Subject: New rental robot arm, 12 kg class

Hello,

We rent out automation to small factories: machine loading, handling and some grinding. We need a floor-mounted six-axis robot arm, 400 a year. Renters are rough with our machines, and each arm moves to a new site several times a year.

It must carry 12 kg, with the load's centre of gravity up to 100 mm in front of the tool face and 50 mm off its axis. Reach is 1,555 mm from the base's vertical axis to the wrist centre. The base must turn at least 150° each way. The three large axes must do 130°/s and the wrist axes 200°/s. It should return to a point within ±0.1 mm.

The arm may weigh up to 225 kg and must lift upright on a three-leg sling. It has to work in dust and splashes, to IP54. Renters do drive arms into the end of their travel at full speed, and that must not cost us a main structural part. Anything hung on the outside must take a 100 N pull by hand. If the power fails, the arm stays where it is. After three months in store without power, it must still know its position. Our fitters must be able to change any motor on site without taking the arm apart at its joints.

Our floor plates have four M16 anchors on a 340 mm square. Our grippers fit ISO 9409-1-50-4-M6. Our control cabinets hold the drives, run on three-phase 220 V, switch 24 V for brakes, and end in one cable with a size 24B heavy-duty hood.

We expect a maker with its own machining, grinding, sheet metal, welding, painting and assembly, and with outside suppliers for castings of every kind, forgings, mouldings, extrusions, gears, heat treatment and standard drive parts.

Regards,
Fleet engineering

---

**What the load asks of each axis**

The worst pose is the arm stretched out level. The load then hangs 622 + 729 + 120 + 100 = 1,571 mm from the shoulder and asks 12 × 9.81 × 1.57 = 185 N m. I estimate the arm's own weight at another 412, so the shoulder (J2) must hold about 597 N m. The elbow (J3) needs about 210.

With the wrist bent square, the load sits 226 mm from the J4 and J5 axes. That is 27 N m, or about 29 with the wrist's own weight. J6 sees 12 × 9.81 × 0.05 = 6 N m.

**Splitting the reach**

The shoulder stands 205 mm in front of the vertical axis and 510 above the floor. The lower arm is 622 long, and the wrist centre lies 715 forward and 140 up from the elbow. Stretched out, that gives 205 + 622 + √(715² + 140²) = 1,555.6 mm. A lower arm of 620 would leave the reach 1.4 mm short.

A shoulder on the vertical axis would be a simpler casting, but the links would have to grow by 205 mm. The payload alone would then add 24 N m at J2 and bring it to 621, before counting the heavier links. The drive gives 620.

The lower arm hangs on one side of the turret. A fork round the shoulder would need a second bearing in line with the first. The bearings inside the reducer carry the joint alone, and the other side stays free for the motor.

**Three large joints on one pattern**

J1 and J2 each have a 2 kW motor of 6.4 N m on a 121:1 cycloidal reducer. At 80 % efficiency that is 6.4 × 121 × 0.8 = 620 N m, and the reducer is rated for 784. J3 has a 1 kW motor: 3.2 × 121 × 0.8 = 310 N m. That smaller set would fail at the shoulder. At 148°/s the motors turn at 2,985 rpm, just under their rated 3,000.

The motor, with the input gear on its shaft, draws out of its seat. A turned carrier stays behind; its lip seal runs on the gear's hub and keeps the grease from the motor. The J1 motor stands in a cup that would collect water, so the cup has a sump and an 11 mm drain.

**Links: iron near the base, aluminium further out**

The lower arm sets how much the tool sways sideways. It is a closed box of ductile iron, 52 mm thick, with 8 mm walls, 170 wide at the shoulder and 130 at the elbow. At mid-length its twist constant is 4 × 6,248² × 8 / 372 = 3.4 million mm⁴. The same walls slit open give 372 × 8³ / 3 = 63,000, some fifty times less.

Base and turret are ductile iron too. Elbow and forearm are A356, because each kilogram at the elbow takes 9.81 × 0.62 = 6 N m of the 23 that J2 has left.

All of these are sand cast. Four hundred a year doesn't carry metal dies for parts this large, and a weldment with these hollows would need many seams and a stress relief before machining. In return each casting needs draft, 2 to 3 mm of stock on its seats, and openings that support the cores.

**A slim forearm with its motors inside**

Wrist motors behind the elbow would balance the arm, but they need concentric shafts through J4, just where the cables should pass. I put the J5 and J6 motors, 200 W each, across the forearm, 120 and 195 mm behind the wrist centre. Short toothed belts run under covers on the two sides.

J4 is a hollow strain-wave unit of 50:1, driven by a 400 W motor over a 22 to 36 tooth belt. After 0.85 N m of drag and 80 % efficiency it gives (1.27 × 36/22 − 0.85) × 50 × 0.8 = 49 N m before belt loss, against the 39 this axis is rated for and the 29 needed. Without the belt's reduction it would give 17, which is too little. The unit's crossed-roller bearing carries the whole forearm. It allows 580 N m against about 155 at rest.

J5 is an 80:1 strain-wave set rated at 34 N m. Its cup and toothed ring must stay centred, so they sit on ground steel parts; an aluminium seat would let go of the bearing as it warms. J6 goes through mitre gears to a 50:1 unit rated at 16 N m.

**Cables that turn with the arm**

Six cables pass J1. A hollow J1 drive would take them through the middle, but would push the motor off the axis and add a gear or belt stage. Instead they lie in one conduit that rolls in the well round the base's pedestal, on acetal sheet. It turns over in a half circle of 101 mm radius; with the curve of the well added, its tightest bend is about 83 mm, nearly seven times the thickest cable. That is tight for constant motion, so the cable's maker has to approve it.

Two trunks go on to the elbow in a second conduit along the outside of the lower arm, clipped on both sides of each joint. They end at ten plug pairs inside the elbow. From there five thin leads pass through J4 inside an acetal tube.

**Rough use, storage and lifting**

J1 to J3 have cast lugs with polyurethane buffers, on J2 and J3 about 1 to 1.5° beyond the working range. J1's touch at 164.5°, half a degree inside its ±165°, so that range must be shortened. The buffers unscrew. Every motor has a spring-applied brake and an absolute encoder. Two 4 Ah cells keep the encoders' counts; at 1 mA even one lasts 4,000 hours, or 166 days.

Three M10 eye bolts stand on the turret's disc. Folded for transport, the arm has its centre of gravity close to the vertical axis, 28 mm inside the triangle of the eyes. The most loaded eye carries about 0.45 × 196 = 88 kg, and each is rated for 230 in a straight pull. A leg slanted 45° would pull 88 / cos 45° = 124, where DIN 580 allows 170 in line with the ring. The rings are all drawn at one angle and must be turned to their legs, with shims so that the bolts still sit tight.

**Building it and changing a motor**

Both large reducers go into the turret on the bench. The turret is lowered onto the pedestal and bolted from below through the hollow base. Then follow the J1 and J2 motors, the lower arm, the elbow with its drives, the forearm and the wrist. The J1 cable loop is clipped in before the turret comes down, the outer conduit goes on near the end, and the covers close on gaskets.

The J2 and J3 motors stand outside, and the J1 motor in its open cup. All three unbolt directly, J1's with a long extension bar. The J4 motor leaves through the rear of the elbow, once the cover and the plug plate are off. The wrist motors leave through the sides of the fork. A motor takes its brake with it. So the gripper comes off before J4, J5 or J6 is opened, as its 27 N m could swing the wrist against the fitter's hands, and the arm must be slung before J2 or J3 is opened. If that is forgotten the arm drops, so both joints need a lock pin, and both motors a plate that says to set it first. The pins fit one pose, the lower arm upright and the forearm square to it, to which the sling brings the arm; there each holds at most the elbow's 210 N m.

**Check against the brief**

- Payload: met for J3 to J6 at rated torque, on the estimated weight of the links. J3 210 of 310 N m, J4 29 of 39, J5 29 of 34, J6 6 of 16. J2 is open: it needs up to 597 of 620 when stretched out, only 4 % in hand, and links 6 % heavier than my estimate would use that up. They must be weighed first.
- Reach 1,555 mm: met, at 1,555.6.
- Base turn: met, 164.5° each way to the buffers against the 150 asked, of which the new J1 buffers may take up to 14° at each end.
- Speed: met. Large axes 148°/s against 130, J5 225, J4 and J6 360. At 360°/s the J4 motor runs at 4,900 rpm, above its rated speed, and has less torque there; at the 200 asked it runs at 2,730.
- ±0.1 mm: to be tested.
- Mass: met on the estimate of 196 kg, against 225; to be weighed.
- Sling: the eyes carry the arm, as above, once their rings are turned; whether the legs clear the folded arm is to be tested.
- IP54: to be tested.
- Full-speed overrun: not met yet, and to be tested once changed. I estimate 60 kN on the J1 lugs and 105 kN on those of J2, about their yield. The buffer is changed and the lugs are inspected after each hit. The load on J3's lugs, which are aluminium on the elbow, has yet to be worked out. J4 to J6 have software limits only. J1 and J2 need buffers with more stroke, worked out to keep the lugs well below yield, and J5 needs stops that act before the wrist meets the fork. Both cost some travel, of which J1 has 14° to spare.
- 100 N pull: the turret's harness bracket sees about 75 MPa, and its steel yields at 235; the other clips and brackets are to be tested.
- Holding without power: brakes on all six axes; to be tested.
- Three months in store: met by the sum, 166 days on one cell. The cells' lead is joined to the encoders' on the arm's half of the main connector, so it feeds them with the cabinet's cable off.
- Motor change: met for J1 and J4 to J6. The J2 and J3 motors come out without opening a joint too, but this isn't met safely until both have their locks. Where the pins go has to be worked out together with the new stops: at J2 the lower arm passes 4 mm from the rim of the turret's shoulder, but that rim is at most 5 mm thick, too thin for a pin, and a hole in the arm's stop lug would weaken the lug.
- Anchors, tool face, supply and hood: met. Four 18 mm holes on a 340 square, the ISO flange, 220 V motors with 24 V brakes and a 24B housing.

Besides the loop's cable, two risks remain. The J4 and J6 units need an output pilot that the supplier has to confirm. The wrist clears the raw fork casting by less than 4 mm at the ends of J5; the casting's tolerance there has to be worked out, and the throat milled if it takes up the gap.

The model that follows doesn't yet have the new buffers and stops, the shorter J1 range, the turned eye bolts or the joint locks. All of them must be in it before release.

design.py (build123d, millimetres) builds the pieces and their assembly, and ends with product, the parts list, where each made piece names the folder of its shop programs. Its other words: bodies: what moves as one, the first standing still; joins: how the copies of a body hold; joints: a tree, each at 0 in the pose drawn; couples: gears, screws, belts and cables; cables: drawn only; order: each copy with the way it comes from, and how far; show: about six seconds of the product at work; stands: false if it is held, hung or bolted down; mounted: what a wall, door or bench holds; yearly: how many are made in a year; spec: the ratings, loads, sizes and flows of such a product; drives: what moves each axis; tools: tool points with their payload. Part 1 of 6:

FILE: design.py
"""Six-axis robot arm, 12 kg payload, 1555 mm reach."""

import math
from functools import cache
from typing import NamedTuple

from build123d import *


# ---------------------------------------------------------------- axes
SHOULDER_OFFSET, SHOULDER_HEIGHT = 205, 510
ARM_LENGTH = 622
ELBOW_OFFSET, FOREARM_LENGTH = 140, 715
WRIST_LENGTH = 120
ARM_LEAN, FOREARM_RISE, WRIST_TILT = 30, 31, -2

# Each link's frame. Base and turret lie in the product's frame; x points to the rear, y to the lower arm's side.
GROUND = Location()
ARM = Pos(-SHOULDER_OFFSET, 0, SHOULDER_HEIGHT) * Rot(0, ARM_LEAN, 0)
ELBOW = ARM * Pos(0, 0, ARM_LENGTH) * Rot(0, FOREARM_RISE - ARM_LEAN, 0)
FOREARM = ELBOW * Pos(-FOREARM_LENGTH, 0, ELBOW_OFFSET)
WRIST = FOREARM * Rot(0, WRIST_TILT, 0)

UP, DOWN, FAR, NEAR, REAR, FRONT = (Vector(v) for v in ((0, 0, 1), (0, 0, -1), (0, 1, 0), (0, -1, 0), (1, 0, 0), (-1, 0, 0)))
ABOVE, BELOW = (Align.CENTER, Align.CENTER, Align.MIN), (Align.CENTER, Align.CENTER, Align.MAX)

# ---------------------------------------------------------------- shop sizes
STOCK, COVER_STOCK, DRAFT = 3, 2, 1.2  # machining stock on castings; draft in degrees
CUTTER_R = 9  # in the corners of milled seats
LEAD_IN = 0.5  # chamfer on pilots and bearing seats
RAMP_L, RAMP_ANGLE = 2.5, 30  # lead-in of a bore that an O-ring is pushed into; the angle is the chamfer mill's
SLIP, PRESS, CLOSE = 0.04, 0.02, 0.01  # clearance of a spigot, grip of a press fit, and play or grip of a ground seat
PITCH = {3: 0.5, 4: 0.7, 5: 0.8, 6: 1, 8: 1.25, 10: 1.5, 16: 2}
TAP_DRILL = {3: 2.5, 4: 3.3, 5: 4.2, 6: 5, 8: 6.8, 10: 8.5}
CLEAR = {3: 3.4, 4: 4.5, 5: 5.5, 6: 6.6, 8: 9, 10: 11}
SHEET, BEND_R = 2, 2
FOOT_SCREWS = (-12, 12)  # across the foot of a sheet bracket
GASKET_T, GASKET_SET = 1, 0.8  # flat rubber gaskets, free and squeezed
CLINCH = {4: (5.4, 0.9, 7.9, 2), 5: (6.4, 0.9, 8.7, 2)}  # self-clinching nuts: their hole, shank, body and height


class Holes(NamedTuple):
    """A pattern of like holes: their mouths, the way out of the metal, the size and the full depth."""
    at: list
    way: Vector
    d: float
    depth: float
    kind: str = "blind"  # blind, through, reamed, reamed through, tapped, tapped through
    pitch: float = 0  # of a fine thread


class Bore(NamedTuple):
    """A round recess from its mouth inward; one that fits a pilot or a bearing has a lead-in, and a long one if an O-ring passes it."""
    at: Vector
    way: Vector
    d: float
    depth: float
    fit: bool = False
    ramp: bool = False


class Gland(NamedTuple):
    """An O-ring's cord, and the groove that it lies in."""
    cord: float
    width: float
    depth: float


class FaceGroove(NamedTuple):
    """The groove in a face for an O-ring of this inside diameter."""
    at: Vector
    way: Vector
    ring_d: float


class Flat(NamedTuple):
    """A milled seat: the middle of its floor, the way out of the metal, and its size."""
    at: Vector
    way: Vector
    length: float
    width: float
    radius: float = CUTTER_R
    along: Vector = None


def facing(at, way, x=None):
    """A place whose z points along way."""
    return Plane(origin=at, z_dir=way, x_dir=x or (FAR if abs(way.X) > 0.9 else REAR)).location


def circle_of(centre, way, pcd, count, start=0):
    """The points of a bolt circle."""
    return [(facing(centre, way) * Rot(0, 0, start + 360 * k / count) * Pos(pcd / 2, 0, 0)).position for k in range(count)]


def polar(radius, degrees):
    return radius * math.cos(math.radians(degrees)), radius * math.sin(math.radians(degrees))


# ---------------------------------------------------------------- bought drives
class Cycloidal(NamedTuple):
    flange_d: float
    flange_t: float
    case_pcd: float
    case_m: int
    body_d: float
    pilot_l: float
    out_d: float
    out_z: float  # output face above the seat
    out_pcd: float
    out_m: int
    out_ring_d: float  # of the O-ring that closes the output's open centre


class StrainWave(NamedTuple):
    flange_d: float
    flange_t: float
    case_pcd: float
    case_n: int
    case_m: int
    body_d: float
    pilot_l: float
    out_d: float
    out_z: float
    out_pcd: float
    out_n: int
    out_m: int
    bore_d: float
    shaft_d: float
    input_d: float
    input_z: float  # end of the input shaft, behind the seat
    input_pcd: float
    input_m: int
    out_thread: float  # depths of the tapped holes
    input_thread: float


class Servo(NamedTuple):
    frame: float
    flange_t: float
    pcd: float
    screw_m: int
    pilot_d: float
    pilot_l: float
    shaft_d: float
    shaft_l: float
    key: float
    body_l: float
    brake_l: float
    encoder_l: float


RV80 = Cycloidal(190, 20, 175, 8, 160, 24, 140, 50, 110, 10, 85)  # J1 and J2
RV42 = Cycloidal(159, 17, 145, 6, 133, 20, 112, 45, 88, 8, 65)  # J3
RV_CASE_SCREWS, RV_OUT_SCREWS, RV_RATIO, RV_HUB_D = 16, 12, 121, 40
WAVE32 = StrainWave(147, 11, 132, 12, 5, 115, 32.5, 97, 25, 72, 12, 5, 36, 44, 54, 39.5, 45, 4, 7.5, 4.5)  # J4: hollow unit, size 32
WAVE17 = StrainWave(84, 7, 74, 12, 3, 64, 28.5, 54, 20, 40, 12, 3, 19, 24, 32, 35.5, 25.5, 3, 4.5, 4.5)  # J6: hollow unit, size 17
WAVE_START, WAVE_INPUT_SCREWS = 15, 6  # the angle of a unit's first screw
# J5: cup-type component set, size 20
SPLINE_D, SPLINE_T, SPLINE_PCD, SPLINE_SCREWS = 70, 7.5, 62, 12
FLEX_D, FLEX_WALL, FLEX_L, FLEX_BOSS_D, FLEX_BOSS_T, FLEX_BORE, FLEX_PCD, FLEX_SCREWS = 50, 0.4, 28.8, 32, 4.3, 16, 24, 8
FLEX_M, FLEX_PIN, FLEX_PIN_PCD, FLEX_ROOM_D = 5, (3, 8), 27, 53  # the screws and the two dowels in the cup's boss, and the room that the cup needs
GENERATOR_D, GENERATOR_T, GENERATOR_HUB_D, GENERATOR_L = 48.3, 7.2, 21, 12.2
J4_RATIO, J5_RATIO, J6_RATIO = 50, 80, 50
SERVO_2000 = Servo(130, 12, 145, 8, 110, 5, 22, 55, 6, 166, 25, 37)  # J1 and J2
SERVO_1000 = Servo(130, 12, 145, 8, 110, 5, 22, 55, 6, 108, 22, 37)  # J3
SERVO_400 = Servo(60, 8, 70, 5, 50, 3, 14, 30, 5, 80, 27, 18)  # J4
SERVO_200 = Servo(60, 8, 70, 5, 50, 3, 11, 25, 4, 56, 26, 18)  # J5 and J6
SERVO_SHOULDER = 4  # from a small motor's face to the shoulder of its shaft
POWER_SOCKET_R, ENCODER_SOCKET_R, PLUG_D, PLUG_L = 90, 60, 26, 18  # large motors: where the sockets end, and their plugs
MOTOR_WALL = 22  # between a large motor and its reducer's grease room
CARRIER_D, CARRIER_T, CARRIER_PCD, CARRIER_NOSE = 130, 4, 121, 8  # seal carrier
INPUT_SEAL, BEVEL_SEAL = (RV_HUB_D, 62, 7), (15, 24, 7)  # DIN 3760 lip seals
J5_INPUT_SEAL, J5_OUTPUT_SEAL = (15, 21, 3), (70, 78, 5)  # slim lip seals
THICK_RING, THIN_RING, FINE_RING = Gland(3, 4, 2.4), Gland(1.5, 2, 1.15), Gland(1, 1.5, 0.75)
MOTOR_RING_D = 115  # O-ring under a large motor's flange
GREASE_R, GREASE_PLUG_L = 73, 8  # DIN 906 M10x1 plugs
BUFFER_D, BUFFER_L, SHORT_BUFFER_L, BUFFER_STUD = 25, 20, 10, (6, 10)  # polyurethane buffers of the end stops
STOP_OVERRUN = 1.5  # degrees from the end of a range to its buffer
J1_RANGE, J2_RANGE, J3_RANGE = (-165, 165), (-165, 80), (-78, 147)  # J2 from upright, J3 from square to the lower arm; back and up are positive

# ---------------------------------------------------------------- harness
LOOP_D, TRUNK_D = 32, 28.5  # corrugated conduits: round the six cables of the J1 loop, and round the two trunks along the arm
CLIP_W, CLIP_T, CLIP_LINING, CLIP_EAR = 15, 1.6, 2.3, 8  # P-clips
LOOP_R, LOOP_CLIP_ANGLES = 144, (30, 38)  # the loop's conduit is clipped twice to the base's floor, and twice under the turret
LINER_R, LINER_T, LINER_Z = 165.5, 1.5, (23, 257)  # the acetal sleeve that the loop slides on, inside the drum
LINER_ARCH, LINER_SEAM, LINER_GAP = 31, 272, 2  # half the angle of its arch at the window; its seam lies beyond the reach of the loop's bend
LINER_SCREW_ANGLE, LINER_SCREW_Z, LINER_PAD = 4, (185, 207), (44, 44)  # on each side of the seam, on a cast pad below the loop's upper run
TRACK_R, TRACK_ANGLES, TRACK_SCREW_R, TRACK_SCREW_ANGLES = (120, 163), (50, 260), 127, (58, 105, 155, 205, 252)  # the acetal arc that the loop rolls on
TRUNK_BEND_R = 125


def clip_rise(d):
    """A P-clip's axis above its seat."""
    return d / 2 + CLIP_LINING


def clip_reach(d):
    """From a P-clip's axis to its screw."""
    return d / 2 + CLIP_EAR


# ---------------------------------------------------------------- base
FOOT, FOOT_T, FOOT_R = 390, 20, 12
FOOT_GAP, FOOT_RELIEF = 130, 3  # the plate stands on its four corners
ANCHOR_PITCH, ANCHOR_D, JACK_STEP, JACK_D = 340, 18, 26, 9
DRUM_R, DRUM_TOP = 183, 258
DRUM_ROOM_R, FLOOR_Z = 166, (6, 22)  # the well that the harness loop rolls in
PEDESTAL_R, PEDESTAL_WALL = (108, 90), 13  # the cone that carries the J1 reducer: at the floor and at its top
GREASE_WELL, OUTLET_Z = (40, 15), 151  # under the reducer's open centre, and the drain from it to the rear
FLOOR_HOLE_AT = 88  # four holes that hold the casting on the mill, plugged
RIM_SEAL, RIM_SEAL_SQUEEZE = (336, 348), 0.6  # lip ring under the turret
PAD_X, PAD_HALF, PAD_TOP = 186, 110, 236  # the neck under the connector box
PAD_SEAT_X, PAD_CUTTER_D = 152, 44  # its sides are milled from above, and the cutter runs out into the drum
WINDOW_HALF, WINDOW_LOW, WINDOW_TOP, WINDOW_X = 85, 45, 215, 125  # cable way from the box
FRAME_W, WINDOW_R, FOAM_T, FOAM_SET = 10, 12, 6, 4  # sealing frame round the window; its foam, free and squeezed
EARTH_STUD_AT, EARTH_STUD_Z = (105, -50), 160  # for the supply's earth core, on a corbel of the pedestal
EARTH_BOSS_AT, EARTH_BOSS_R, EARTH_BOSS_TOP, EARTH_AT = 177, 14, 52, 203
BOX_LOW, BOX_FRONT, BOX_REAR, BOX_SCREW_X, BOX_SCREW_Z = 24, 150, 234, 159, (46, 130, 214)
LUG_R, LUG_HALF, LUG_TOP = 216, 14, 287  # the turret's stop lug at the front, and the base's post at the rear
POST_X, SHELF_Z, SHELF_HALF, J1_BUFFER_Z = 191, (239, 256), 55, 274
ZERO_LUG_Z, J1_PIN_D = (243, 257), 6  # the base's lug under the turret's; a pin through both sets J1 to zero
CONNECTOR_Z, CONNECTOR_HOLES, CONNECTOR_CUTOUT = 85, (130, 32), (112, 36)  # size 24B bulkhead housing
HATCH_Z, HATCH_SIZE, HATCH_OPENING, HATCH_PITCH = 165, (180, 90), (160, 58), (72, 74)  # battery hatch in the box's rear panel
HATCH_GASKET_T, HATCH_GASKET_SET = 2, 1.6  # 40 Shore A, so that the sheet stays flat between its screws
BOARD_SIZE, BOARD_HOLES, BOARD_T, BOARD_Y, STANDOFF = (70, 50), (60, 40), 1.6, -42, 12
BOARD_PLUGS, BOARD_PLUG_H = {"cell 1": (-24, 9), "cell 2": (-24, -7), "output": (24, -7)}, 6
CELL_D, CELL_L, CELL_Y, CELL_CLAMP_PITCH = 18.5, 50, 40, 62  # ER18505
CELL_PAD, CELL_PAD_SET = (34, 16, 3), 2  # foam in the cell clamp, and its squeezed thickness

# ---------------------------------------------------------------- turret
DISC_R, DISC_LOW, DISC_TOP = 188, 261, 278
CUP_R, CUP_ROOM_R, CUP_SLOPE = 108, 96, 49
CUP_NOTCH_Z = 440  # lets the lower arm lean back
HOUSING_R, RING_Y, RING_D, HOUSING_Y = 103, -26, 184, 88
NECK_NEAR, NECK_FAR = -24, 66
NECK_FRONT = ((-166, DISC_TOP - 4), (-194, 356), (-262, 428))
NECK_POCKET = ((-176, 374), (-146, 300), (-116, 300), (-116, 400), (-164, 396))
NECK_PLATE = ((-176, 378), (-123, 294), (-108, 294), (-108, 392), (-168, 392))
NECK_PLATE_SCREWS, NECK_HOLE = ((-163, 382), (-116, 304), (-116, 384)), (-134, 356)
J1_MOTOR_Z, J2_MOTOR_Y, RV80_REACH = 270, -14, 59  # reach: from the motor's face to the reducer's seat
J1_SEAT_Z, J2_SEAT_Y = J1_MOTOR_Z - RV80_REACH, J2_MOTOR_Y + RV80_REACH
J1_OUT_Z, OUTPUT_Y, PILOT_DEPTH = J1_SEAT_Z - RV80.out_z, J2_SEAT_Y + RV80.out_z, 3
J1_BOLT_Z, J1_BOLT_START = 140, 15
CUP_DRAIN_D, CUP_DRAIN_ANGLE, CUP_SUMP_R = 11, 65, 77  # from a sump in the floor of the motor's cup to the disc's edge
CABLE_PAD_X, CABLE_PAD_HALF, CABLE_PAD_Z = (110, 174), 57, 283
CABLE_SLOT_X, CABLE_SLOT_Y, CABLE_SEAL_T, CABLE_SEAL_SET = (117, 165), (-10, 44), 3, 2.5
CABLE_COLUMNS, CABLE_ROWS = (127, 141, 155), (18, 4)  # where the six cables cross the plate
EYE_AT, PIN_HOLE_AT, SPOT_Z = (-78, 136), (16, 137), DISC_TOP - 1.5
EYE_COLLAR = (11, 26, 5)  # under each eye bolt: bore, outside, height
REAR_EYE_AT = (123, 103)  # the third leg of the sling, so that the centre of gravity lies between the eyes
ZERO_FLAT, ZERO_Y, ZERO_L, ZERO_PITCH, BLOCK_W, BLOCK_H = 99, 66, 44, 30, 14, 16  # the zero block on the shoulder
TICK = (1, 0.5)  # width and depth of a zero mark
STOP_Y, STOP_LUG_Y, STOP_SEAT_Y, STOP_LUG_L = 71.5, 82, 56, 24  # buffers of J2 and J3, and the lugs on turret and elbow
J2_STOP_R, J2_LUG_ANGLE, J3_STOP_R = 132, 7, 107.5
J2_BUFFER_R, J2_BUFFER_Y = 129, 69  # clear of the motor's cup and of the lower arm, which passes over them
J3_BUFFER_ANGLES, J3_OVERRUN = (-5.5, -37.5), 1  # the buffers' faces, back from straight down the lower arm
J3_ZERO_ANGLE, NIB_R, NIB_W, NIB_Y, NIB_NOTCH = -21, 93, 12, 57, (2, 5)  # the elbow's pointer at the lower arm's zero mark
BRACKET_X, BRACKET_Y, BRACKET_W, BRACKET_T, BRACKET_FOOT = -15, 150, 44, 5, 31
BRACKET_TIP, BRACKET_RISE = (130, 336), 10  # its clip lies far behind J2, and sends the conduit forward so many degrees above level

# ---------------------------------------------------------------- lower arm
ARM_R, ARM_NEAR, ARM_FAR = (85, 65), 84, 136  # radius at the shoulder and at the elbow
ARM_HUB_Y, ARM_RELIEF_R = OUTPUT_Y - PILOT_DEPTH, (112, 94)
ARM_LUG_Y = STOP_Y - BUFFER_D / 2  # top of the stop lug at the shoulder and of the curved rib at the elbow
ARM_WALL, ARM_BOLT_Y, ARM_HUB_ROOM = 8, 113, (72, 54)  # a closed box, cored through its two hubs
ARM_THICK_Y, ARM_THICK_R = 101, (150, 128)  # the near wall is thicker round each hub
ARM_WELL = (30, 5)  # in the floor of each pilot, before the grease outlet
HUB_RIM_Y, HUB_INSET, HUB_SCREWS, ARM_CLIP_Z, ARM_CLIP_R = 138, 1.5, 6, (120, 160), 10  # the seats of the hub covers and of the conduit's clips lie in one plane
CLIP_SPACER = (CLEAR[6], 18, 8)  # bore, outside, height: lifts the conduit off the turret's bracket and over the hub covers

# ---------------------------------------------------------------- elbow
BARREL_R, NOSE_X, ELBOW_REAR = 77, -154, 93
HOOD_FRONT, HOOD_HALF, HOOD_TOP = -108, 55, 263
HOOD_BLEND, HOOD_BLEND_RISE = 12, 24  # the cove at the foot of the hood's front; its axis lies above J4, so that it runs out at both sides
HOOD_RIBS, HOOD_RIB_W, HOOD_RIB_HALF, HOOD_RIB_TOP, HOOD_TAP_Y = (-92, 48), 23, 48, 267, 35
ELBOW_WALL, ELBOW_FLOOR, ELBOW_CEILING, ELBOW_RIM, BULKHEAD_X = 7, 80, 254, 13, -100
WEB_HALF, WEB_R, WEB_TOP = 30, 82, ((-152, 76), (88, 76))
WEB_EDGE_R = 6
J3_MOTOR_Y, J3_SEAT_Y = -WEB_HALF, OUTPUT_Y - RV42.out_z
SIDE_PLUG, SIDE_PLUG_Y = (-92, 184), -73  # port for the leak test of elbow and forearm
TRUNK_PORT, TRUNK_PORT_Y, J3_PORT, J3_PORT_Z, BUSH_D, BUSH_L = (-30, 166), 79, (76, -48), 68, 25, 12
COVER_T, CAP_R, CAP_X, CAP_WALL = 6, 74, 113, 5
BRACKET_PAD_AT, ELBOW_BRACKET_W, ELBOW_CLIP_Z = (-72, 132), 42, 122  # the trunk's bracket on the barrel
JUNCTION_RIB_X, JUNCTION_RIB_HALF, JUNCTION_RIB_TOP = (12, 25), 24, 98  # on the floor, for the junction's plate
J4_SEAT_X, J4_SKIRT_D = -133, 148
J4_OUT_X = J4_SEAT_X - WAVE32.out_z
J4_CENTRES, J4_PLATE_X, CHEEK_T, CHEEK_GAP = 74.2, -58, 14, 33
CHEEK_PAD_Y, CHEEK_PAD_Z = 42, (162, 240)
J4_FLANGE_R, J4_FLANGE_X, J4_RECESS = 76, (-184, -156), 10
ZERO_PIN_D, ZERO_PIN_L, ZERO_PIN_OUT, ZERO_PIN_X = 8, 12, 3, (-167, -146)
TUBE_D, TUBE_BORE, TUBE_COLLAR, TUBE_COLLAR_T, TUBE_PCD, TUBE_END_X = 27, 23, 46, 3, 37, -62  # cable tube

# ---------------------------------------------------------------- forearm
ROOT_X, ROOT_R, ROOT_T, ROOT_PCD, DOWEL_R = FOREARM_LENGTH + J4_FLANGE_X[0] + J4_RECESS, 55, 12, 88, 47
SHANK_R, SHANK_BORE_R, RIB_R, RIB_T = 38, 30, (46, 54.5), 13
FORK_L, FORK_R, FORK_HALF, FORK_GAP, FORK_THROAT = 220, 52, 61, 43, 72
THROAT_FLARE, THROAT_FLARE_Z = 14, 41  # above and below this height the throat leans back, along the wrist's flank at the ends of J5
FORK_SEAT, FORK_RECESS_R, FORK_ROOM_R, FORK_ROOM_X, LEDGE_T, LEDGE_GAP = 50, 43, 45, 81, 10, 31.5
COVER_R, COVER_H, COVER_WALL, COVER_SCREW_R, COVER_SCREW_X, COVER_LUG = 51, 25, 4, 47.5, (28, 188), 5
COVER_BEVEL = 11
J5_CENTRES, J6_CENTRES = 120, 195
USER_SOCKET_X, USER_SOCKET_Z = 192, 56
FORK_BORE_D, FORK_FLANGE_D, FORK_FLANGE_T, FORK_PCD = 74, 85.5, 6, 80  # the carrier and the cap in the fork's arms
J5_PIN_D = 4  # a pin through the far arm into the wrist sets J5 to zero
LEAD_GRIP_AT, LEAD_GRIP_D, LEAD_GRIP_L, LEAD_CLIP_W = (298, 0, 2), 20, 16, 12  # the grommet and the clip that grip the wrist's leads in the shank
LEAD_WEB_X, LEAD_STRIP_Z, LEAD_FOOT_X, LEAD_SCREW_Z = 244.5, (-23, -10), (249, 260), (-10, 6)  # their bracket, screwed to the seat behind the near window

# ---------------------------------------------------------------- belt drives
BELT_PITCH, BELT_W, BELT_BACK, BELT_LAND = 5, 9, 1.17, 0.57  # HTD 5M
BELT_TOOTH = ((1.8, 0), (1.3, 1.3), (0.55, 1.94))
WRIST_TEETH, J4_MOTOR_TEETH, J4_TEETH, GROOVE_W, GROOVE_DEPTH = 20, 22, 36, 3.6, 2.2
PULLEY_FACE, PULLEY_FLANGE_T, PULLEY_RIM, PULLEY_HUB = 11, 1.5, 2.5, 10
PULLEY_L, PULLEY_PROUD = 13.5, 0.5  # a driven pulley; every pulley ends beyond its shaft, so that the end screw clamps it
PLATE_SIZE, PLATE_T, PLATE_SLOTS, PLATE_TRAVEL = (72, 84), 8, (20, 37), 4  # motor plate
CAM_D, CAM_THROW, CAM_FLATS, CAM_HEX_H = 13, 2, 7, 7  # the eccentric that pushes a motor plate, turned by its hexagon
KEY_W, KEY_L, KEY_DEPTH, STUB_D = 4, 10, 2.5, 11  # DIN 6885

# ---------------------------------------------------------------- wrist
WRIST_R, WRIST_HALF, WRIST_END, WRIST_END_HALF, WRIST_EDGE_R = 56, 41, -82, 48, 6
WRIST_RELIEF_R, WRIST_RELIEF = 62, 1
COLLAR_D, COLLAR_Z, COLLAR_BLEND = 90, -64, 6  # the round collar that the J6 reducer seats on
WRIST_FACE_Y, WRIST_ROOM_D, WRIST_WALL_Y = 30, 44, 16.5
SPLINE_TOP, J5_BEARING_Y, J5_SPACER_L = 51.5, 25, 2
OUTPUT_HUB_D, OUTPUT_HUB_Y, OUTPUT_FOOT_D, OUTPUT_FOOT_Y, OUTPUT_BOSS_D = 86, (21, 41), 66, 18, 33  # the steel hub between the J5 reducer and the wrist
OUTPUT_PCD, OUTPUT_GREASE_R, OUTPUT_GROOVE_Y = 52, 19.5, 23.5  # its screws, its two grease ways and its O-ring
CLAMP_RING_T, J5_PILOT_Y, J5_INLET_R, J5_INLET_L = 4, 25, 22, 6  # the ring under the cup's screws, the bearing in it, and the J5 grease inlet
MITRE_M, MITRE_TEETH, MITRE_FACE, MITRE_BACK, MITRE_FRONT, MITRE_HUB = 1.5, 20, 6.5, 30, 11.5, 25
B695, B6901, B6808, B6812 = (5, 13, 4), (12, 24, 6), (40, 52, 7), (60, 78, 10)  # ball bearings, sealed on both sides
CIRCLIP_24 = (25.2, 1.2, 2.6, 4.4)  # DIN 472: groove, thickness, back, lug
SPACER_L = 4
SLEEVE_D, SLEEVE_T, SLEEVE_PCD, SLEEVE_NOSE, SLEEVE_END, SUPPORT_Y = 64, 5, 54, 7, 62, 46
SUPPORT_SHIM = (48.5, 51.8, 1.5)  # bore, outside, nominal thickness
PULLEY_Y = 64  # the hub face of the two driven pulleys
END_WASHER_D, WASHER_T = 15, 1.5
TOOL_D, TOOL_NOSE_L, TOOL_PILOT = 84, 7, 2
TOOL_PCD, TOOL_NOSE_D, TOOL_RECESS_D, TOOL_RECESS = 50, 63, 31.5, 6.5  # ISO 9409-1-50-4-M6: 63 h8 spigot, 31.5 H7 recess


# ================================================================ features that many pieces share
def drill(*patterns):
    """Cuts hole patterns into the part that is being built; a blind thread has its core hole below it."""
    for h in patterns:
        with Locations(*[facing(p, h.way) for p in h.at]):
            Cylinder(h.d / 2, h.depth, align=BELOW, mode=Mode.SUBTRACT)
            if h.kind == "tapped":
                Cylinder(core_d(h) / 2, h.depth + 2 * (h.pitch or PITCH[h.d]), align=BELOW, mode=Mode.SUBTRACT)


def core_d(h):
    return h.d - h.pitch if h.pitch else TAP_DRILL[h.d]


def grease_port(at, way, depth):
    """A passage, and the thread of its plug."""
    thread = Holes([at], way, 10, GREASE_PLUG_L + 3, "tapped", 1)
    return Holes([at], way, core_d(thread), depth, "through"), thread


def lead_in(b):
    """The width and the length of a bore's lead-in."""
    return (RAMP_L * math.tan(math.radians(RAMP_ANGLE)), RAMP_L) if b.ramp else (LEAD_IN, LEAD_IN)


def bore(*bores):
    """Cuts round recesses into the part that is being built."""
    for b in bores:
        with Locations(facing(b.at, b.way)):
            Cylinder(b.d / 2, b.depth, align=BELOW, mode=Mode.SUBTRACT)
            if b.fit:
                width, length = lead_in(b)
                Cone(b.d / 2, b.d / 2 + width, length, align=BELOW, mode=Mode.SUBTRACT)


def face_groove(*grooves):
    """Cuts O-ring grooves into faces of the part that is being built."""
    for g in grooves:
        with BuildSketch(Plane(facing(g.at, g.way))) as ring:
            Circle((g.ring_d + THICK_RING.cord + THICK_RING.width) / 2)
            Circle((g.ring_d + THICK_RING.cord - THICK_RING.width) / 2, mode=Mode.SUBTRACT)
        extrude(ring.sketch, amount=-THICK_RING.depth, mode=Mode.SUBTRACT)


def bore_groove(pilot, depth):
    """The groove for a thin O-ring in the wall of a pilot, so far from its mouth."""
    return Bore(pilot.at - pilot.way * depth, pilot.way, pilot.d + 2 * THIN_RING.depth, THIN_RING.width)


def engrave(*marks):
    """Cuts zero marks; each is a narrow flat below its face."""
    for m in marks:
        with Locations(facing(m.at, m.way, m.along)):
            Box(m.length, m.width, TICK[1], align=ABOVE, mode=Mode.SUBTRACT)


def tick(at, way, along, length):
    """A zero mark, its middle at a point of a face."""
    return Flat(at - way * TICK[1], way, length, TICK[0], 0, along)


def face_off(at, way, length=1600, width=1600, radius=0, along=None):
    """Machines a flat: takes away all that lies beyond the point, over a length and width with the cutter's corners."""
    with BuildSketch(Plane(facing(Vector(at), way, along))) as flat:
        RectangleRounded(length, width, radius) if radius else Rectangle(length, width)
    extrude(flat.sketch, amount=100, mode=Mode.SUBTRACT)


def boss(at, way, radius, height):
    """A cast boss with draft, its top at the point."""
    with Locations(facing(Vector(at), way)):
        Cone(radius + height * math.tan(math.radians(1.5 * DRAFT)), radius, height, align=BELOW)


def outline(*points, radius=0):
    """A closed sketch through points, its corners rounded."""
    with BuildSketch() as sketch:
        with BuildLine():
            Polyline(*points, close=True)
        make_face()
        if radius:
            fillet(sketch.vertices(), radius)
    return sketch.sketch


def side_plane(y):
    """Sketch x is x and sketch y is z; it faces the near side."""
    return Plane.XZ.offset(-y)


def turned(*profile):
    """The half section of a round piece about z, from (diameter, z) points."""
    return Plane.XZ * outline(*[(d / 2, z) for d, z in profile])


def roof(half, low, high):
    """A section across y whose top and bottom fall away from the parting at y = 0."""
    rise = half * math.tan(math.radians(DRAFT))
    return outline((-half, low), (0, low - rise), (half, low), (half, high), (0, high + rise), (-half, high))


def tapered_slot(r0, r1, length):
    """Two circles, at the origin and length up from it, and the tangents between them."""
    lean = math.degrees(math.asin((r0 - r1) / length))
    (x0, y0), (x1, y1) = polar(r0, lean), polar(r1, lean)
    with BuildSketch() as sketch:
        with BuildLine():
            Line((x0, y0), (x1, length + y1))
            ThreePointArc((x1, length + y1), (0, length + r1), (-x1, length + y1))
            Line((-x1, length + y1), (-x0, y0))
            ThreePointArc((-x0, y0), (0, -r0), (x0, y0))
        make_face()
    return sketch.sketch


def tangent(point, centre, radius, side):
    """Where a line from the point touches a circle; side 1 is anticlockwise from the point."""
    dx, dy = point[0] - centre[0], point[1] - centre[1]
    x, y = polar(radius, math.degrees(math.atan2(dy, dx) + side * math.acos(radius / math.hypot(dx, dy))))
    return centre[0] + x, centre[1] + y


def on_arc(centre, radius, angle):
    """A place on an arc about an axis along y, so many degrees back from upright; its x points further back, its z outward."""
    return Pos(centre) * Rot(0, angle, 0) * Pos(0, 0, radius)


def buffer_seat(face, sense, length):
    """The threaded seat of a buffer whose face lies at a place on an arc; sense 1 looks further back."""
    at = (face * Pos(-sense * length, 0, 0)).position
    return Holes([at], (face.position - at).normalized(), BUFFER_STUD[0], BUFFER_STUD[1] + 2, "tapped")


def ring_sector(inside, outside, start, end, radius=0):
    """A piece of a ring between two radii and two angles, its corners rounded."""
    inner, outer = [[polar(r, a) for a in (start, (start + end) / 2, end)] for r in (inside, outside)]
    with BuildSketch() as sketch:
        with BuildLine():
            ThreePointArc(*inner)
            Line(inner[2], outer[2])
            ThreePointArc(*outer[::-1])
            Line(outer[0], inner[0])
        make_face()
        if radius:
            fillet(sketch.vertices(), radius)
    return sketch.sketch


def curved_lug(height, start, end, root, top):
    """A lug along y on the circle of the J3 buffers, between two angles back from upright, with draft from its root to its top."""
    sections = []
    for y in (root, top):
        grow = (STOP_Y - y) * math.copysign(math.tan(math.radians(DRAFT)), top - root)
        half, turn = BUFFER_D / 2 + grow, math.degrees(grow / J3_STOP_R)
        sections.append(side_plane(y) * (Pos(0, height) * ring_sector(J3_STOP_R - half, J3_STOP_R + half, 90 - start + turn, 90 - end - turn, 2 + grow)))
    loft(sections, ruled=True)


def cast_lug(section, root, top):
    """A lug along y that has the section at the buffers' height, and draft from its root to its top."""
    extrude(side_plane(STOP_Y) * section, amount=abs(top - STOP_Y), dir=FAR if top > root else NEAR, taper=DRAFT)
    extrude(side_plane(STOP_Y) * section, amount=abs(root - STOP_Y), dir=NEAR if top > root else FAR, taper=-DRAFT)


def large_drive(face, way, reach, rv):
    """The seat of a large motor, its seal carrier and its reducer; way points from the motor to the reducer."""
    floor, seat = face + way * MOTOR_WALL, face + way * reach
    return dict(
        pilot=Bore(seat, way, rv.body_d, reach - MOTOR_WALL, True, True),
        throat=Bore(floor, way, SERVO_2000.pilot_d, MOTOR_WALL + STOCK, True, True),
        groove=FaceGroove(face, -way, MOTOR_RING_D),
        case=Holes(circle_of(seat, way, rv.case_pcd, RV_CASE_SCREWS, 180 / RV_CASE_SCREWS), way, rv.case_m, 2 * rv.case_m + 3, "tapped"),
        carrier=Holes(circle_of(floor, way, CARRIER_PCD, 4), way, 4, 10, "tapped"),
        motor=Holes(circle_of(face, -way, SERVO_2000.pcd, 4, 45), -way, 8, 15, "tapped"))


# ================================================================ base
J1_PILOT = Bore(Vector(0, 0, J1_OUT_Z + PILOT_DEPTH), UP, RV80.out_d, PILOT_DEPTH, True)
DECK_SEAT, J1_BOLT_SEAT = Bore(J1_PILOT.at + UP * STOCK, UP, 2 * PEDESTAL_R[1] + 4, STOCK), Bore(Vector(0, 0, J1_BOLT_Z - STOCK), DOWN, 132, STOCK)
J1_OUT_HOLES = Holes(circle_of((0, 0, J1_OUT_Z), UP, RV80.out_pcd, RV_OUT_SCREWS, J1_BOLT_START), UP, CLEAR[RV80.out_m], J1_OUT_Z - J1_BOLT_Z, "through")
J1_GROOVE, J1_WELL = FaceGroove(UP * J1_OUT_Z, UP, RV80.out_ring_d), Bore(UP * J1_OUT_Z, UP, *GREASE_WELL)
J1_OUTLET = grease_port(Vector(PEDESTAL_R[1] + 3, 0, OUTLET_Z), REAR, PEDESTAL_R[1] + 5 - GREASE_WELL[0] / 2)
CORNERS = [(sx, sy) for sx in (-1, 1) for sy in (-1, 1)]
ANCHOR_HOLES = Holes([Vector(sx * ANCHOR_PITCH / 2, sy * ANCHOR_PITCH / 2, FOOT_T) for sx, sy in CORNERS], UP, ANCHOR_D, FOOT_T + STOCK, "through")
JACK_HOLES = Holes([p - Vector(sx * dx, sy * dy) * JACK_STEP for p, (sx, sy) in zip(ANCHOR_HOLES.at, CORNERS) for dx, dy in ((1, 0), (0, 1))], UP, JACK_D, FOOT_T + STOCK, "through")
EARTH_HOLES = Holes([Vector(*polar(EARTH_AT, a), FOOT_T) for a in (135, 225)], UP, 8, FOOT_T + STOCK, "tapped through")
FLOOR_HOLES = Holes([Vector(sx * FLOOR_HOLE_AT, sy * FLOOR_HOLE_AT, FLOOR_Z[1]) for sx, sy in ((1, -1), (-1, -1), (-1, 1), (1, 1))], UP, JACK_D, FLOOR_Z[1] - FLOOR_Z[0], "through")
PAD_CUTS = [[(x, s * (PAD_HALF + PAD_CUTTER_D / 2)) for x in (BOX_REAR, PAD_SEAT_X)] for s in (-1, 1)]
BOX_HOLES = [Holes([Vector(BOX_SCREW_X, way.Y * PAD_HALF, z) for z in BOX_SCREW_Z], way, 5, 10, "tapped") for way in (NEAR, FAR)]
J1_BUFFER_HOLE = Holes([Vector((POST_X + LUG_R) / 2, LUG_HALF, J1_BUFFER_Z)], FAR, BUFFER_STUD[0], 2 * LUG_HALF, "tapped through")
J1_PIN_HOLES = [Holes([Vector(-(POST_X + LUG_R) / 2, 0, top)], UP, J1_PIN_D, top - low, "reamed through") for low, top in (ZERO_LUG_Z, (DISC_LOW, LUG_TOP + 1))]
LOOP_CLIPS = [facing(Vector(*polar(LOOP_R, a), z), way, -Vector(*polar(1, a))) for z, way in ((FLOOR_Z[1], UP), (DISC_LOW, DOWN)) for a in LOOP_CLIP_ANGLES]
LOOP_CLIP_POINTS = [(clip * Pos(clip_reach(LOOP_D), 0, 0)).position for clip in LOOP_CLIPS]
FLOOR_CLIP_HOLES = Holes(LOOP_CLIP_POINTS[:2], UP, 6, FLOOR_HOLES.depth, "tapped through")
EARTH_SEAT = Bore(Vector(*EARTH_STUD_AT, EARTH_STUD_Z + 2), UP, 28, 2)
EARTH_STUD_HOLE = Holes([EARTH_SEAT.at + DOWN * EARTH_SEAT.depth], UP, 5, 10, "tapped")
FRAME_X = BOX_REAR - SHEET - FOAM_SET
LINER_HOLES = [Holes([Vector(*polar(LINER_R - LINER_T, a), z) for z in LINER_SCREW_Z], -Vector(*polar(1, a)), 4, 8 + LINER_T, "tapped") for a in (LINER_SEAM - LINER_SCREW_ANGLE, LINER_SEAM + LINER_SCREW_ANGLE)]
TRACK_HOLES = Holes([Vector(*polar(TRACK_SCREW_R, a), FLOOR_Z[1]) for a in TRACK_SCREW_ANGLES], UP, 4, 8, "tapped")


def window(rim=0):
    """The cable way from the box, or the frame round it; sketch x is y and sketch y is z."""
    with BuildSketch() as sketch:
        with Locations((0, (WINDOW_LOW + WINDOW_TOP) / 2)):
            RectangleRounded(2 * (WINDOW_HALF + rim), WINDOW_TOP - WINDOW_LOW + 2 * rim, WINDOW_R + rim)
    return sketch.sketch


@cache
def base_skin():
    top = DRUM_TOP + STOCK
    with BuildPart() as skin:
        with BuildSketch(Plane.XY.offset(-STOCK)):
            RectangleRounded(FOOT, FOOT, FOOT_R)
        extrude(amount=FOOT_T + STOCK, taper=DRAFT)
        fillet(skin.edges().group_by(Axis.Z)[-1], 3)
        with Locations((0, 0, FOOT_T)):
            Cone(DRUM_R, DRUM_R - (top - FOOT_T) * math.tan(math.radians(1.05)), top - FOOT_T, align=ABOVE)  # draft
        fillet(skin.edges().filter_by(GeomType.CIRCLE).filter_by(lambda e: abs(e.radius - DRUM_R) < 0.01), 6)
        with BuildPart() as lugs:
            for angle in (135, 225):
                boss((*polar(EARTH_BOSS_AT, angle), EARTH_BOSS_TOP), UP, EARTH_BOSS_R, EARTH_BOSS_TOP - FOOT_T + 2)
            fillet(lugs.edges().group_by(Axis.Z)[-1], 3)
    return skin.part


@cache
def base_pad():
    """The square neck behind the drum that the connector box slips over, the frame that seals on the box's panel, and the stop post above them."""
    with BuildPart() as pad:
        with BuildSketch(Plane.XY.offset(FOOT_T - 2)):
            with Locations((PAD_X, 0)):
                Rectangle(PAD_X - WINDOW_X, 2 * (PAD_HALF + STOCK), align=(Align.MAX, Align.CENTER))
        extrude(amount=PAD_TOP - FOOT_T + 2)
        extrude(Plane.YZ.offset(PAD_X) * window(FRAME_W), amount=FRAME_X + STOCK - PAD_X, dir=REAR)
        shelf = [(DRUM_ROOM_R - 6, SHELF_HALF), (PAD_X, SHELF_HALF), (LUG_R, LUG_HALF + 6)]
        extrude(Plane.XY.offset(SHELF_Z[0]) * outline(*shelf, *[(x, -y) for x, y in shelf[::-1]], radius=4), amount=SHELF_Z[1] - SHELF_Z[0], dir=UP)
        with Locations((PAD_X, 0, PAD_TOP)):
            Box(PAD_X - DRUM_ROOM_R, 2 * SHELF_HALF - 8, SHELF_Z[0] - PAD_TOP, align=(Align.MAX, Align.CENTER, Align.MIN))
        with BuildSketch(side_plane(0)):
            with Locations((POST_X, SHELF_Z[0])):
                RectangleRounded(LUG_R - POST_X, LUG_TOP - SHELF_Z[0], 3, align=(Align.MIN, Align.MIN))
        extrude(amount=LUG_HALF, both=True)
    return pad.part


@cache
def base_lug():
    """The lug at the drum's front, for the J1 zero pin."""
    with BuildPart() as lug:
        with BuildSketch(Plane.XY.offset(ZERO_LUG_Z[0])):
            with Locations((-LUG_R, 0)):
                RectangleRounded(LUG_R - DRUM_ROOM_R, 2 * LUG_HALF, 4, align=(Align.MIN, Align.CENTER))
        extrude(amount=ZERO_LUG_Z[1] - ZERO_LUG_Z[0])
    return lug.part


@cache
def base_rooms():
    """The well round the pedestal, with the window to the box; and the hollow under the pedestal."""
    reach, seat, bolts = 40, J1_PILOT.at.Z + STOCK, J1_BOLT_Z - STOCK
    with BuildPart() as well:
        with BuildSketch(Plane.XZ) as section:
            with BuildLine():
                Polyline((0, seat), (PEDESTAL_R[1], seat), (PEDESTAL_R[0], FLOOR_Z[1]), (DRUM_ROOM_R + 3, FLOOR_Z[1]), (DRUM_ROOM_R, DRUM_TOP + STOCK), (DRUM_ROOM_R, DRUM_TOP + reach), (0, DRUM_TOP + reach), close=True)
            make_face()
            fillet(section.vertices().group_by(Axis.Y)[0], 5)
        revolve(axis=Axis.Z)
        with BuildSketch(Plane.XY.offset(EARTH_SEAT.at.Z)):  # the earth screw's corbel
            SlotCenterPoint(Vector(*EARTH_STUD_AT) * 0.8, EARTH_STUD_AT, 16)
        extrude(amount=-18, mode=Mode.SUBTRACT)
        extrude(Plane.YZ.offset(WINDOW_X) * window(), amount=BOX_REAR + 10 - WINDOW_X, dir=REAR)
        half = math.degrees(LINER_PAD[0] / 2 / LINER_R)  # the pad of the liner's screws
        extrude(Plane.XY.offset(sum(LINER_SCREW_Z) / 2) * ring_sector(LINER_R, DRUM_R, LINER_SEAM - half, LINER_SEAM + half), amount=LINER_PAD[1] / 2, both=True, mode=Mode.SUBTRACT)
    with BuildPart() as hollow:
        with BuildSketch(Plane.XZ) as section:
            with BuildLine():
                Polyline((0, -reach), (DRUM_ROOM_R - 6, -reach), (DRUM_ROOM_R, -STOCK), (DRUM_ROOM_R, FLOOR_Z[0]), (PEDESTAL_R[0] - PEDESTAL_WALL + 2, FLOOR_Z[0]), (PEDESTAL_R[1] - PEDESTAL_WALL + 3, bolts), (0, bolts), close=True)
            make_face()
            fillet(section.vertices().filter_by(lambda v: 0 < v.X < PEDESTAL_R[0]), 8)
        revolve(axis=Axis.Z)
    return well.part, hollow.part


def make_base():
    with BuildPart() as base:
        add([base_skin(), base_pad(), base_lug()])
        add(base_rooms(), mode=Mode.SUBTRACT)
        face_off((0, 0, 0), DOWN)
        face_off((0, 0, FOOT_RELIEF), DOWN, FOOT_GAP, 2 * FOOT)
        face_off((0, 0, FOOT_RELIEF), DOWN, 2 * FOOT, FOOT_GAP)
        face_off((0, 0, DRUM_TOP), UP, 2 * DRUM_R, 2 * DRUM_R)
        face_off((FRAME_X, 0, 0), REAR)
        with BuildSketch(Plane.XY.offset(BOX_LOW - 1)):
            for start, end in PAD_CUTS:
                SlotCenterPoint((Vector(start) + Vector(end)) / 2, end, PAD_CUTTER_D)
        extrude(amount=DRUM_TOP, mode=Mode.SUBTRACT)
        bore(DECK_SEAT, J1_PILOT, J1_WELL, J1_BOLT_SEAT, EARTH_SEAT)
        face_groove(J1_GROOVE)
        drill(J1_OUT_HOLES, *J1_OUTLET, ANCHOR_HOLES, JACK_HOLES, EARTH_HOLES, EARTH_STUD_HOLE, FLOOR_HOLES, FLOOR_CLIP_HOLES, TRACK_HOLES, *LINER_HOLES, *BOX_HOLES, J1_BUFFER_HOLE, J1_PIN_HOLES[0])
    return base.part


# The J1 loop's conduit touches only these two acetal pieces
LINER_ENDS = [LINER_SEAM + math.degrees(LINER_GAP / 2 / LINER_R) - 360, LINER_SEAM - math.degrees(LINER_GAP / 2 / LINER_R)]
TRACK_NOTCH_D = 16  # round the plugs in the floor


def make_loop_liner():
    with BuildPart() as liner:
        extrude(Plane.XY.offset(LINER_Z[0]) * ring_sector(LINER_R - LINER_T, LINER_R, *LINER_ENDS), amount=LINER_Z[1] - LINER_Z[0], dir=UP)
        extrude(ring_sector(LOOP_R, DRUM_R, -LINER_ARCH, LINER_ARCH), amount=WINDOW_TOP, dir=UP, mode=Mode.SUBTRACT)
        drill(*[Holes([p + h.way for p in h.at], h.way, CLEAR[h.d], LINER_T + 2, "through") for h in LINER_HOLES])
    return liner.part


def make_loop_track():
    return flat_piece(holed(ring_sector(*TRACK_R, *TRACK_ANGLES), (CLEAR[4], [(p.X, p.Y) for p in TRACK_HOLES.at]), (TRACK_NOTCH_D, [(p.X, p.Y) for p in FLOOR_HOLES.at[1:3]])), LINER_T)


# ================================================================ turret
SHOULDER = (-SHOULDER_OFFSET, SHOULDER_HEIGHT)


def on_shoulder(y):
    return Vector(SHOULDER[0], y, SHOULDER[1])


J1_DRIVE = large_drive(Vector(0, 0, J1_MOTOR_Z), DOWN, RV80_REACH, RV80)
J2_DRIVE = large_drive(on_shoulder(J2_MOTOR_Y), FAR, RV80_REACH, RV80)
J1_MOTOR_SEAT = Bore(Vector(0, 0, J1_MOTOR_Z + 10), UP, RING_D - 10, 10)
J2_MOTOR_SEAT = Bore(on_shoulder(RING_Y), NEAR, RING_D, J2_MOTOR_Y - RING_Y)
J2_MOUTH = Bore(on_shoulder(HOUSING_Y), FAR, RV80.flange_d + 2, HOUSING_Y - J2_SEAT_Y)
J1_INLET = Holes([Vector(0, GREASE_R, J1_MOTOR_Z)], UP, 10, MOTOR_WALL, "tapped through", 1)
J2_INLET = Holes([on_shoulder(J2_MOTOR_Y) + REAR * GREASE_R], NEAR, 10, MOTOR_WALL, "tapped through", 1)
CUP_SUMP = Bore(Vector(*polar(CUP_SUMP_R, CUP_DRAIN_ANGLE), J1_MOTOR_Z), UP, 20, 6)
CUP_DRAIN = Holes([Vector(*polar(DISC_R, CUP_DRAIN_ANGLE), J1_MOTOR_Z)], Vector(*polar(1, CUP_DRAIN_ANGLE)), CUP_DRAIN_D, DISC_R - J1_MOTOR_SEAT.d / 2 + 3, "through")
EYE_HOLES = Holes([Vector(*p, SPOT_Z) for p in ((EYE_AT[0], -EYE_AT[1]), EYE_AT, REAR_EYE_AT)], UP, 10, SPOT_Z - DISC_LOW, "tapped through")
EYE_SEATS = [Bore(p + UP * 4, UP, 28, 4) for p in EYE_HOLES.at]

PIN_HOLES = Holes([Vector(PIN_HOLE_AT[0], s * PIN_HOLE_AT[1], DISC_TOP + 3) for s in (-1, 1)], UP, JACK_D, DISC_TOP + 3 - DISC_LOW, "through")
CABLE_PLATE_HOLES = Holes([Vector(x, s * (CABLE_PAD_HALF - 7), CABLE_PAD_Z) for x in (CABLE_PAD_X[0] + 14, CABLE_PAD_X[1] - 10) for s in (-1, 1)], UP, 5, 10, "tapped")
TURRET_CLIP_HOLES = Holes(LOOP_CLIP_POINTS[2:], DOWN, 6, 10, "tapped")
J2_STOP_FACES = [(on_arc(on_shoulder(J2_BUFFER_Y), J2_BUFFER_R, end - sense * (STOP_OVERRUN + J2_LUG_ANGLE)), sense) for end, sense in zip(J2_RANGE, (1, -1))]
J2_BUFFER_HOLES = [buffer_seat(face, sense, BUFFER_L) for face, sense in J2_STOP_FACES]
J2_STOP_SEATS = [Flat(h.at[0] + h.way * 32 + FAR * (STOP_SEAT_Y - J2_BUFFER_Y), FAR, 64, BUFFER_D + 2 * CUTTER_R + 2, along=h.way) for h in J2_BUFFER_HOLES]  # room for a buffer and the arm's lug
ZERO_HOLES = Holes([on_shoulder(ZERO_Y) + Vector(s * ZERO_PITCH / 2, 0, ZERO_FLAT) for s in (-1, 1)], UP, 4, 8, "tapped through")
BRACKET_SCREW_Y = BRACKET_Y + BRACKET_FOOT - 8
BRACKET_HOLES = Holes([Vector(BRACKET_X + x, BRACKET_SCREW_Y, SPOT_Z) for x in FOOT_SCREWS], UP, 6, 11, "tapped")
CABLE_SEAT = Flat(Vector(sum(CABLE_PAD_X) / 2 + 10, 0, CABLE_PAD_Z), UP, CABLE_PAD_X[1] - CABLE_PAD_X[0] + 22, 2 * (CABLE_PAD_HALF + CUTTER_R + 2))
ZERO_SEAT = Flat(on_shoulder(ZERO_Y + 15) + UP * ZERO_FLAT, UP, 80, 50)
BRACKET_SEAT = Flat(Vector(BRACKET_X, BRACKET_Y + 22, SPOT_Z), UP, BRACKET_W + 14, 52)
CABLE_SLOT = Flat(Vector(sum(CABLE_SLOT_X) / 2, sum(CABLE_SLOT_Y) / 2, DISC_LOW - 1), UP, CABLE_SLOT_X[1] - CABLE_SLOT_X[0], CABLE_SLOT_Y[1] - CABLE_SLOT_Y[0])
NECK_PLATE_HOLES = Holes([Vector(x, NECK_NEAR, z) for x, z in NECK_PLATE_SCREWS], NEAR, 4, 8, "tapped")
NECK_PORT = Holes([Vector(NECK_HOLE[0], NECK_NEAR, NECK_HOLE[1])], NEAR, BUSH_D, 2 - NECK_NEAR, "through")


@cache
def turret_skin():
    """Parted on y = 0."""
    peak = polar(HOUSING_R, 90 - CUP_SLOPE)
    peak = (SHOULDER[0] + peak[0] - 0.5, SHOULDER[1] + peak[1] - 0.5)
    low, rear = NECK_FRONT[0][1], CUP_R + 8
    with BuildSketch() as side:
        with BuildLine():
            ThreePointArc(*NECK_FRONT)
            Polyline(NECK_FRONT[2], SHOULDER, peak, (rear, peak[1] - (rear - peak[0]) * math.tan(math.radians(CUP_SLOPE))), (rear, low), NECK_FRONT[0])
        make_face()
    with BuildPart() as neck:  # the neck and the motor cup, cut off by one slope
        with BuildSketch(Plane.XY.offset(low + 1)) as plan:
            Circle(CUP_R)
            with Locations((0, (NECK_NEAR + NECK_FAR) / 2)):
                Rectangle(2 * SHOULDER_OFFSET, NECK_FAR - NECK_NEAR, align=(Align.MAX, Align.CENTER))
            fillet(plan.vertices().group_by(Axis.Y)[-1].sort_by(Axis.X)[-1], 8)
        extrude(amount=SHOULDER_HEIGHT)
        extrude(side_plane(0) * side.sketch, amount=CUP_R + 2, both=True, taper=DRAFT, mode=Mode.INTERSECT)
        extrude(Plane.YZ * outline((NECK_FAR, CUP_NOTCH_Z), (CUP_R + 2, CUP_NOTCH_Z - 2), (CUP_R + 2, 600), (NECK_FAR, 600)), amount=CUP_R, both=True, mode=Mode.SUBTRACT)
    with BuildPart() as disc:
        with Locations((0, 0, DISC_LOW - 10)):
            Cylinder(DISC_R, 40, align=ABOVE)
        extrude(Plane.YZ * roof(DISC_R + 2, DISC_LOW - 2, DISC_TOP), amount=DISC_R + 2, both=True, mode=Mode.INTERSECT)
    with BuildPart() as hub:
        with Locations((0, 0, J1_SEAT_Z - 10)):
            Cylinder(HOUSING_R, DISC_LOW - J1_SEAT_Z + 15, align=ABOVE)
        extrude(Plane.YZ * roof(HOUSING_R + 2, J1_SEAT_Z - 2, DISC_TOP), amount=DISC_R, both=True, mode=Mode.INTERSECT)
    slope, end = math.tan(math.radians(DRAFT)), HOUSING_Y + STOCK
    with BuildPart() as housing:
        revolve(turned((0, RING_Y), (2 * (HOUSING_R + RING_Y * slope), RING_Y), (2 * HOUSING_R, 0), (2 * (HOUSING_R - end * slope), end), (0, end)), axis=Axis.Z)
        fillet(housing.edges().group_by(Axis.Z)[0], 4)
        revolve(turned((0, RING_Y), (RING_D - 4, RING_Y), (RING_D - 6, J2_MOTOR_Y - STOCK), (0, J2_MOTOR_Y - STOCK)), axis=Axis.Z, mode=Mode.SUBTRACT)
    with BuildPart() as skin:
        add([disc.part, hub.part, neck.part])
        fillet([e for e in skin.edges(Select.NEW) if DISC_TOP < e.center().Z < DISC_TOP + 5], 5)
        with Locations(facing(on_shoulder(J2_MOTOR_Y), NEAR)):
            Cylinder(RING_D / 2, J2_MOTOR_Y - RING_Y, align=ABOVE, mode=Mode.SUBTRACT)
        add(facing(on_shoulder(0), FAR) * housing.part)
        with BuildSketch(side_plane(0)):  # seat of the cable plate
            with Locations((sum(CABLE_PAD_X) / 2, CABLE_PAD_Z + STOCK + 1)):
                Rectangle(CABLE_PAD_X[1] - CABLE_PAD_X[0] + 2, 18, align=(Align.CENTER, Align.MAX))
        extrude(amount=CABLE_PAD_HALF, both=True, taper=DRAFT)
        extrude(side_plane(2) * outline(*NECK_POCKET, radius=7), amount=NECK_FAR - 2, dir=FAR, taper=-DRAFT, mode=Mode.SUBTRACT)
        fillet(skin.edges().filter_by_position(Axis.Y, 1.99, 2.01), 4)
        fillet(skin.edges().filter_by(GeomType.CIRCLE).filter_by(lambda e: e.radius > HOUSING_R - 3 and (e.arc_center - on_shoulder(NECK_FAR)).length < 0.01), 4)
        with BuildSketch(side_plane(0)):  # the J1 stop lug
            with Locations((-LUG_R, DISC_LOW + 0.5)):
                RectangleRounded(LUG_R + NECK_FRONT[0][0] + 6, LUG_TOP - DISC_LOW, 3, align=(Align.MIN, Align.MIN))
        extrude(amount=LUG_HALF, both=True, taper=DRAFT)
        with BuildPart():  # the lugs behind the J2 buffers
            for seat in J2_BUFFER_HOLES:
                with BuildSketch(Plane(facing(seat.at[0] + FAR * (NECK_FAR - J2_BUFFER_Y), FAR, seat.way))):
                    with Locations((COVER_STOCK, 0)):
                        RectangleRounded(STOP_LUG_L, BUFFER_D, 3, align=(Align.MAX, Align.CENTER))
                extrude(amount=STOP_LUG_Y - NECK_FAR, taper=DRAFT)
            extrude(side_plane(0) * side.sketch, amount=CUP_R + 2, dir=FAR, taper=DRAFT, mode=Mode.INTERSECT)
    return skin.part


@cache
def turret_rooms():
    """The motor cup with the J1 bores, and the J2 bores, as cast."""
    reach, pilot, throat = 40, RV80.body_d - 2 * STOCK, SERVO_2000.pilot_d - 2 * STOCK
    floor = J1_MOTOR_Z - MOTOR_WALL - STOCK
    with BuildPart() as cup:
        revolve(turned((0, J1_SEAT_Z - reach), (pilot, J1_SEAT_Z - reach), (pilot, floor), (throat, floor), (throat, J1_MOTOR_Z + STOCK), (J1_MOTOR_SEAT.d - 2, J1_MOTOR_Z + STOCK),
                       (2 * CUP_ROOM_R, DISC_TOP + 6), (2 * CUP_ROOM_R, SHOULDER_HEIGHT + 70), (0, SHOULDER_HEIGHT + 70)), axis=Axis.Z)
    floor, seat, mouth = J2_MOTOR_Y + MOTOR_WALL + STOCK, J2_SEAT_Y + STOCK, J2_MOUTH.d - 2 * STOCK
    with BuildPart() as shoulder:
        revolve(facing(on_shoulder(0), FAR) * turned((0, RING_Y - reach), (throat - 3, RING_Y - reach), (throat, floor), (pilot, floor), (pilot, seat), (mouth, seat), (mouth, HOUSING_Y + STOCK),
                                                     (mouth - 3, HOUSING_Y + reach), (0, HOUSING_Y + reach)), axis=Axis(on_shoulder(0), FAR))
    return cup.part, shoulder.part


def make_turret():
    with BuildPart() as turret:
        add(turret_skin())
        add(turret_rooms(), mode=Mode.SUBTRACT)
        face_off((0, 0, J1_SEAT_Z), DOWN)
        with BuildSketch(Plane.XY.offset(DISC_LOW)):
            Circle(DISC_R + 2)
            Circle(HOUSING_R + 1, mode=Mode.SUBTRACT)
        extrude(amount=-10, mode=Mode.SUBTRACT)
        face_off(on_shoulder(HOUSING_Y), FAR, 2 * HOUSING_R + 4, 2 * HOUSING_R + 4)
        for flat in (CABLE_SEAT, ZERO_SEAT, BRACKET_SEAT, CABLE_SLOT, *J2_STOP_SEATS):
            face_off(*flat)
        bore(J1_MOTOR_SEAT, CUP_SUMP, J2_MOTOR_SEAT, J2_MOUTH, *EYE_SEATS)
        for drive in (J1_DRIVE, J2_DRIVE):
            bore(drive["pilot"], drive["throat"])
            face_groove(drive["groove"])
            drill(drive["case"], drive["carrier"], drive["motor"])
        drill(J1_INLET, J2_INLET, CUP_DRAIN, EYE_HOLES, PIN_HOLES, CABLE_PLATE_HOLES, TURRET_CLIP_HOLES, ZERO_HOLES, BRACKET_HOLES, NECK_PLATE_HOLES, NECK_PORT, *J2_BUFFER_HOLES, J1_PIN_HOLES[1])
    return turret.part


# ================================================================ lower arm
ARM_ENDS = ((0, RV80), (ARM_LENGTH, RV42))
ARM_RELIEFS = [Bore(Vector(0, ARM_NEAR, z), NEAR, 2 * r, ARM_HUB_Y - ARM_NEAR) for (z, _), r in zip(ARM_ENDS, ARM_RELIEF_R)]
ARM_PILOTS = [Bore(Vector(0, ARM_HUB_Y, z), NEAR, rv.out_d, PILOT_DEPTH, True) for z, rv in ARM_ENDS]
ARM_BOLT_SEATS = [Bore(Vector(0, ARM_BOLT_Y + STOCK, z), FAR, rv.out_pcd + 1.75 * rv.out_m + 2, STOCK) for z, rv in ARM_ENDS]
ARM_OUT_HOLES = [Holes(circle_of((0, ARM_BOLT_Y, z), FAR, rv.out_pcd, RV_OUT_SCREWS), FAR, CLEAR[rv.out_m], ARM_BOLT_Y - OUTPUT_Y, "through") for z, rv in ARM_ENDS]
ARM_GROOVES = [FaceGroove(Vector(0, OUTPUT_Y, z), NEAR, rv.out_ring_d) for z, rv in ARM_ENDS]
ARM_ISLAND_D = 36  # round each outlet the screws' seat stays as cast
ARM_OUTLETS = Holes([seat.at for seat in ARM_BOLT_SEATS], FAR, 10, ARM_BOLT_Y + STOCK - OUTPUT_Y - ARM_WELL[1], "tapped through", 1)
HUB_PCDS = [r + room for r, room in zip(ARM_R, ARM_HUB_ROOM)]
HUB_COVER_HOLES = [Holes(circle_of((0, HUB_RIM_Y, z), FAR, pcd, HUB_SCREWS), FAR, 4, 7, "tapped") for (z, _), pcd in zip(ARM_ENDS, HUB_PCDS)]
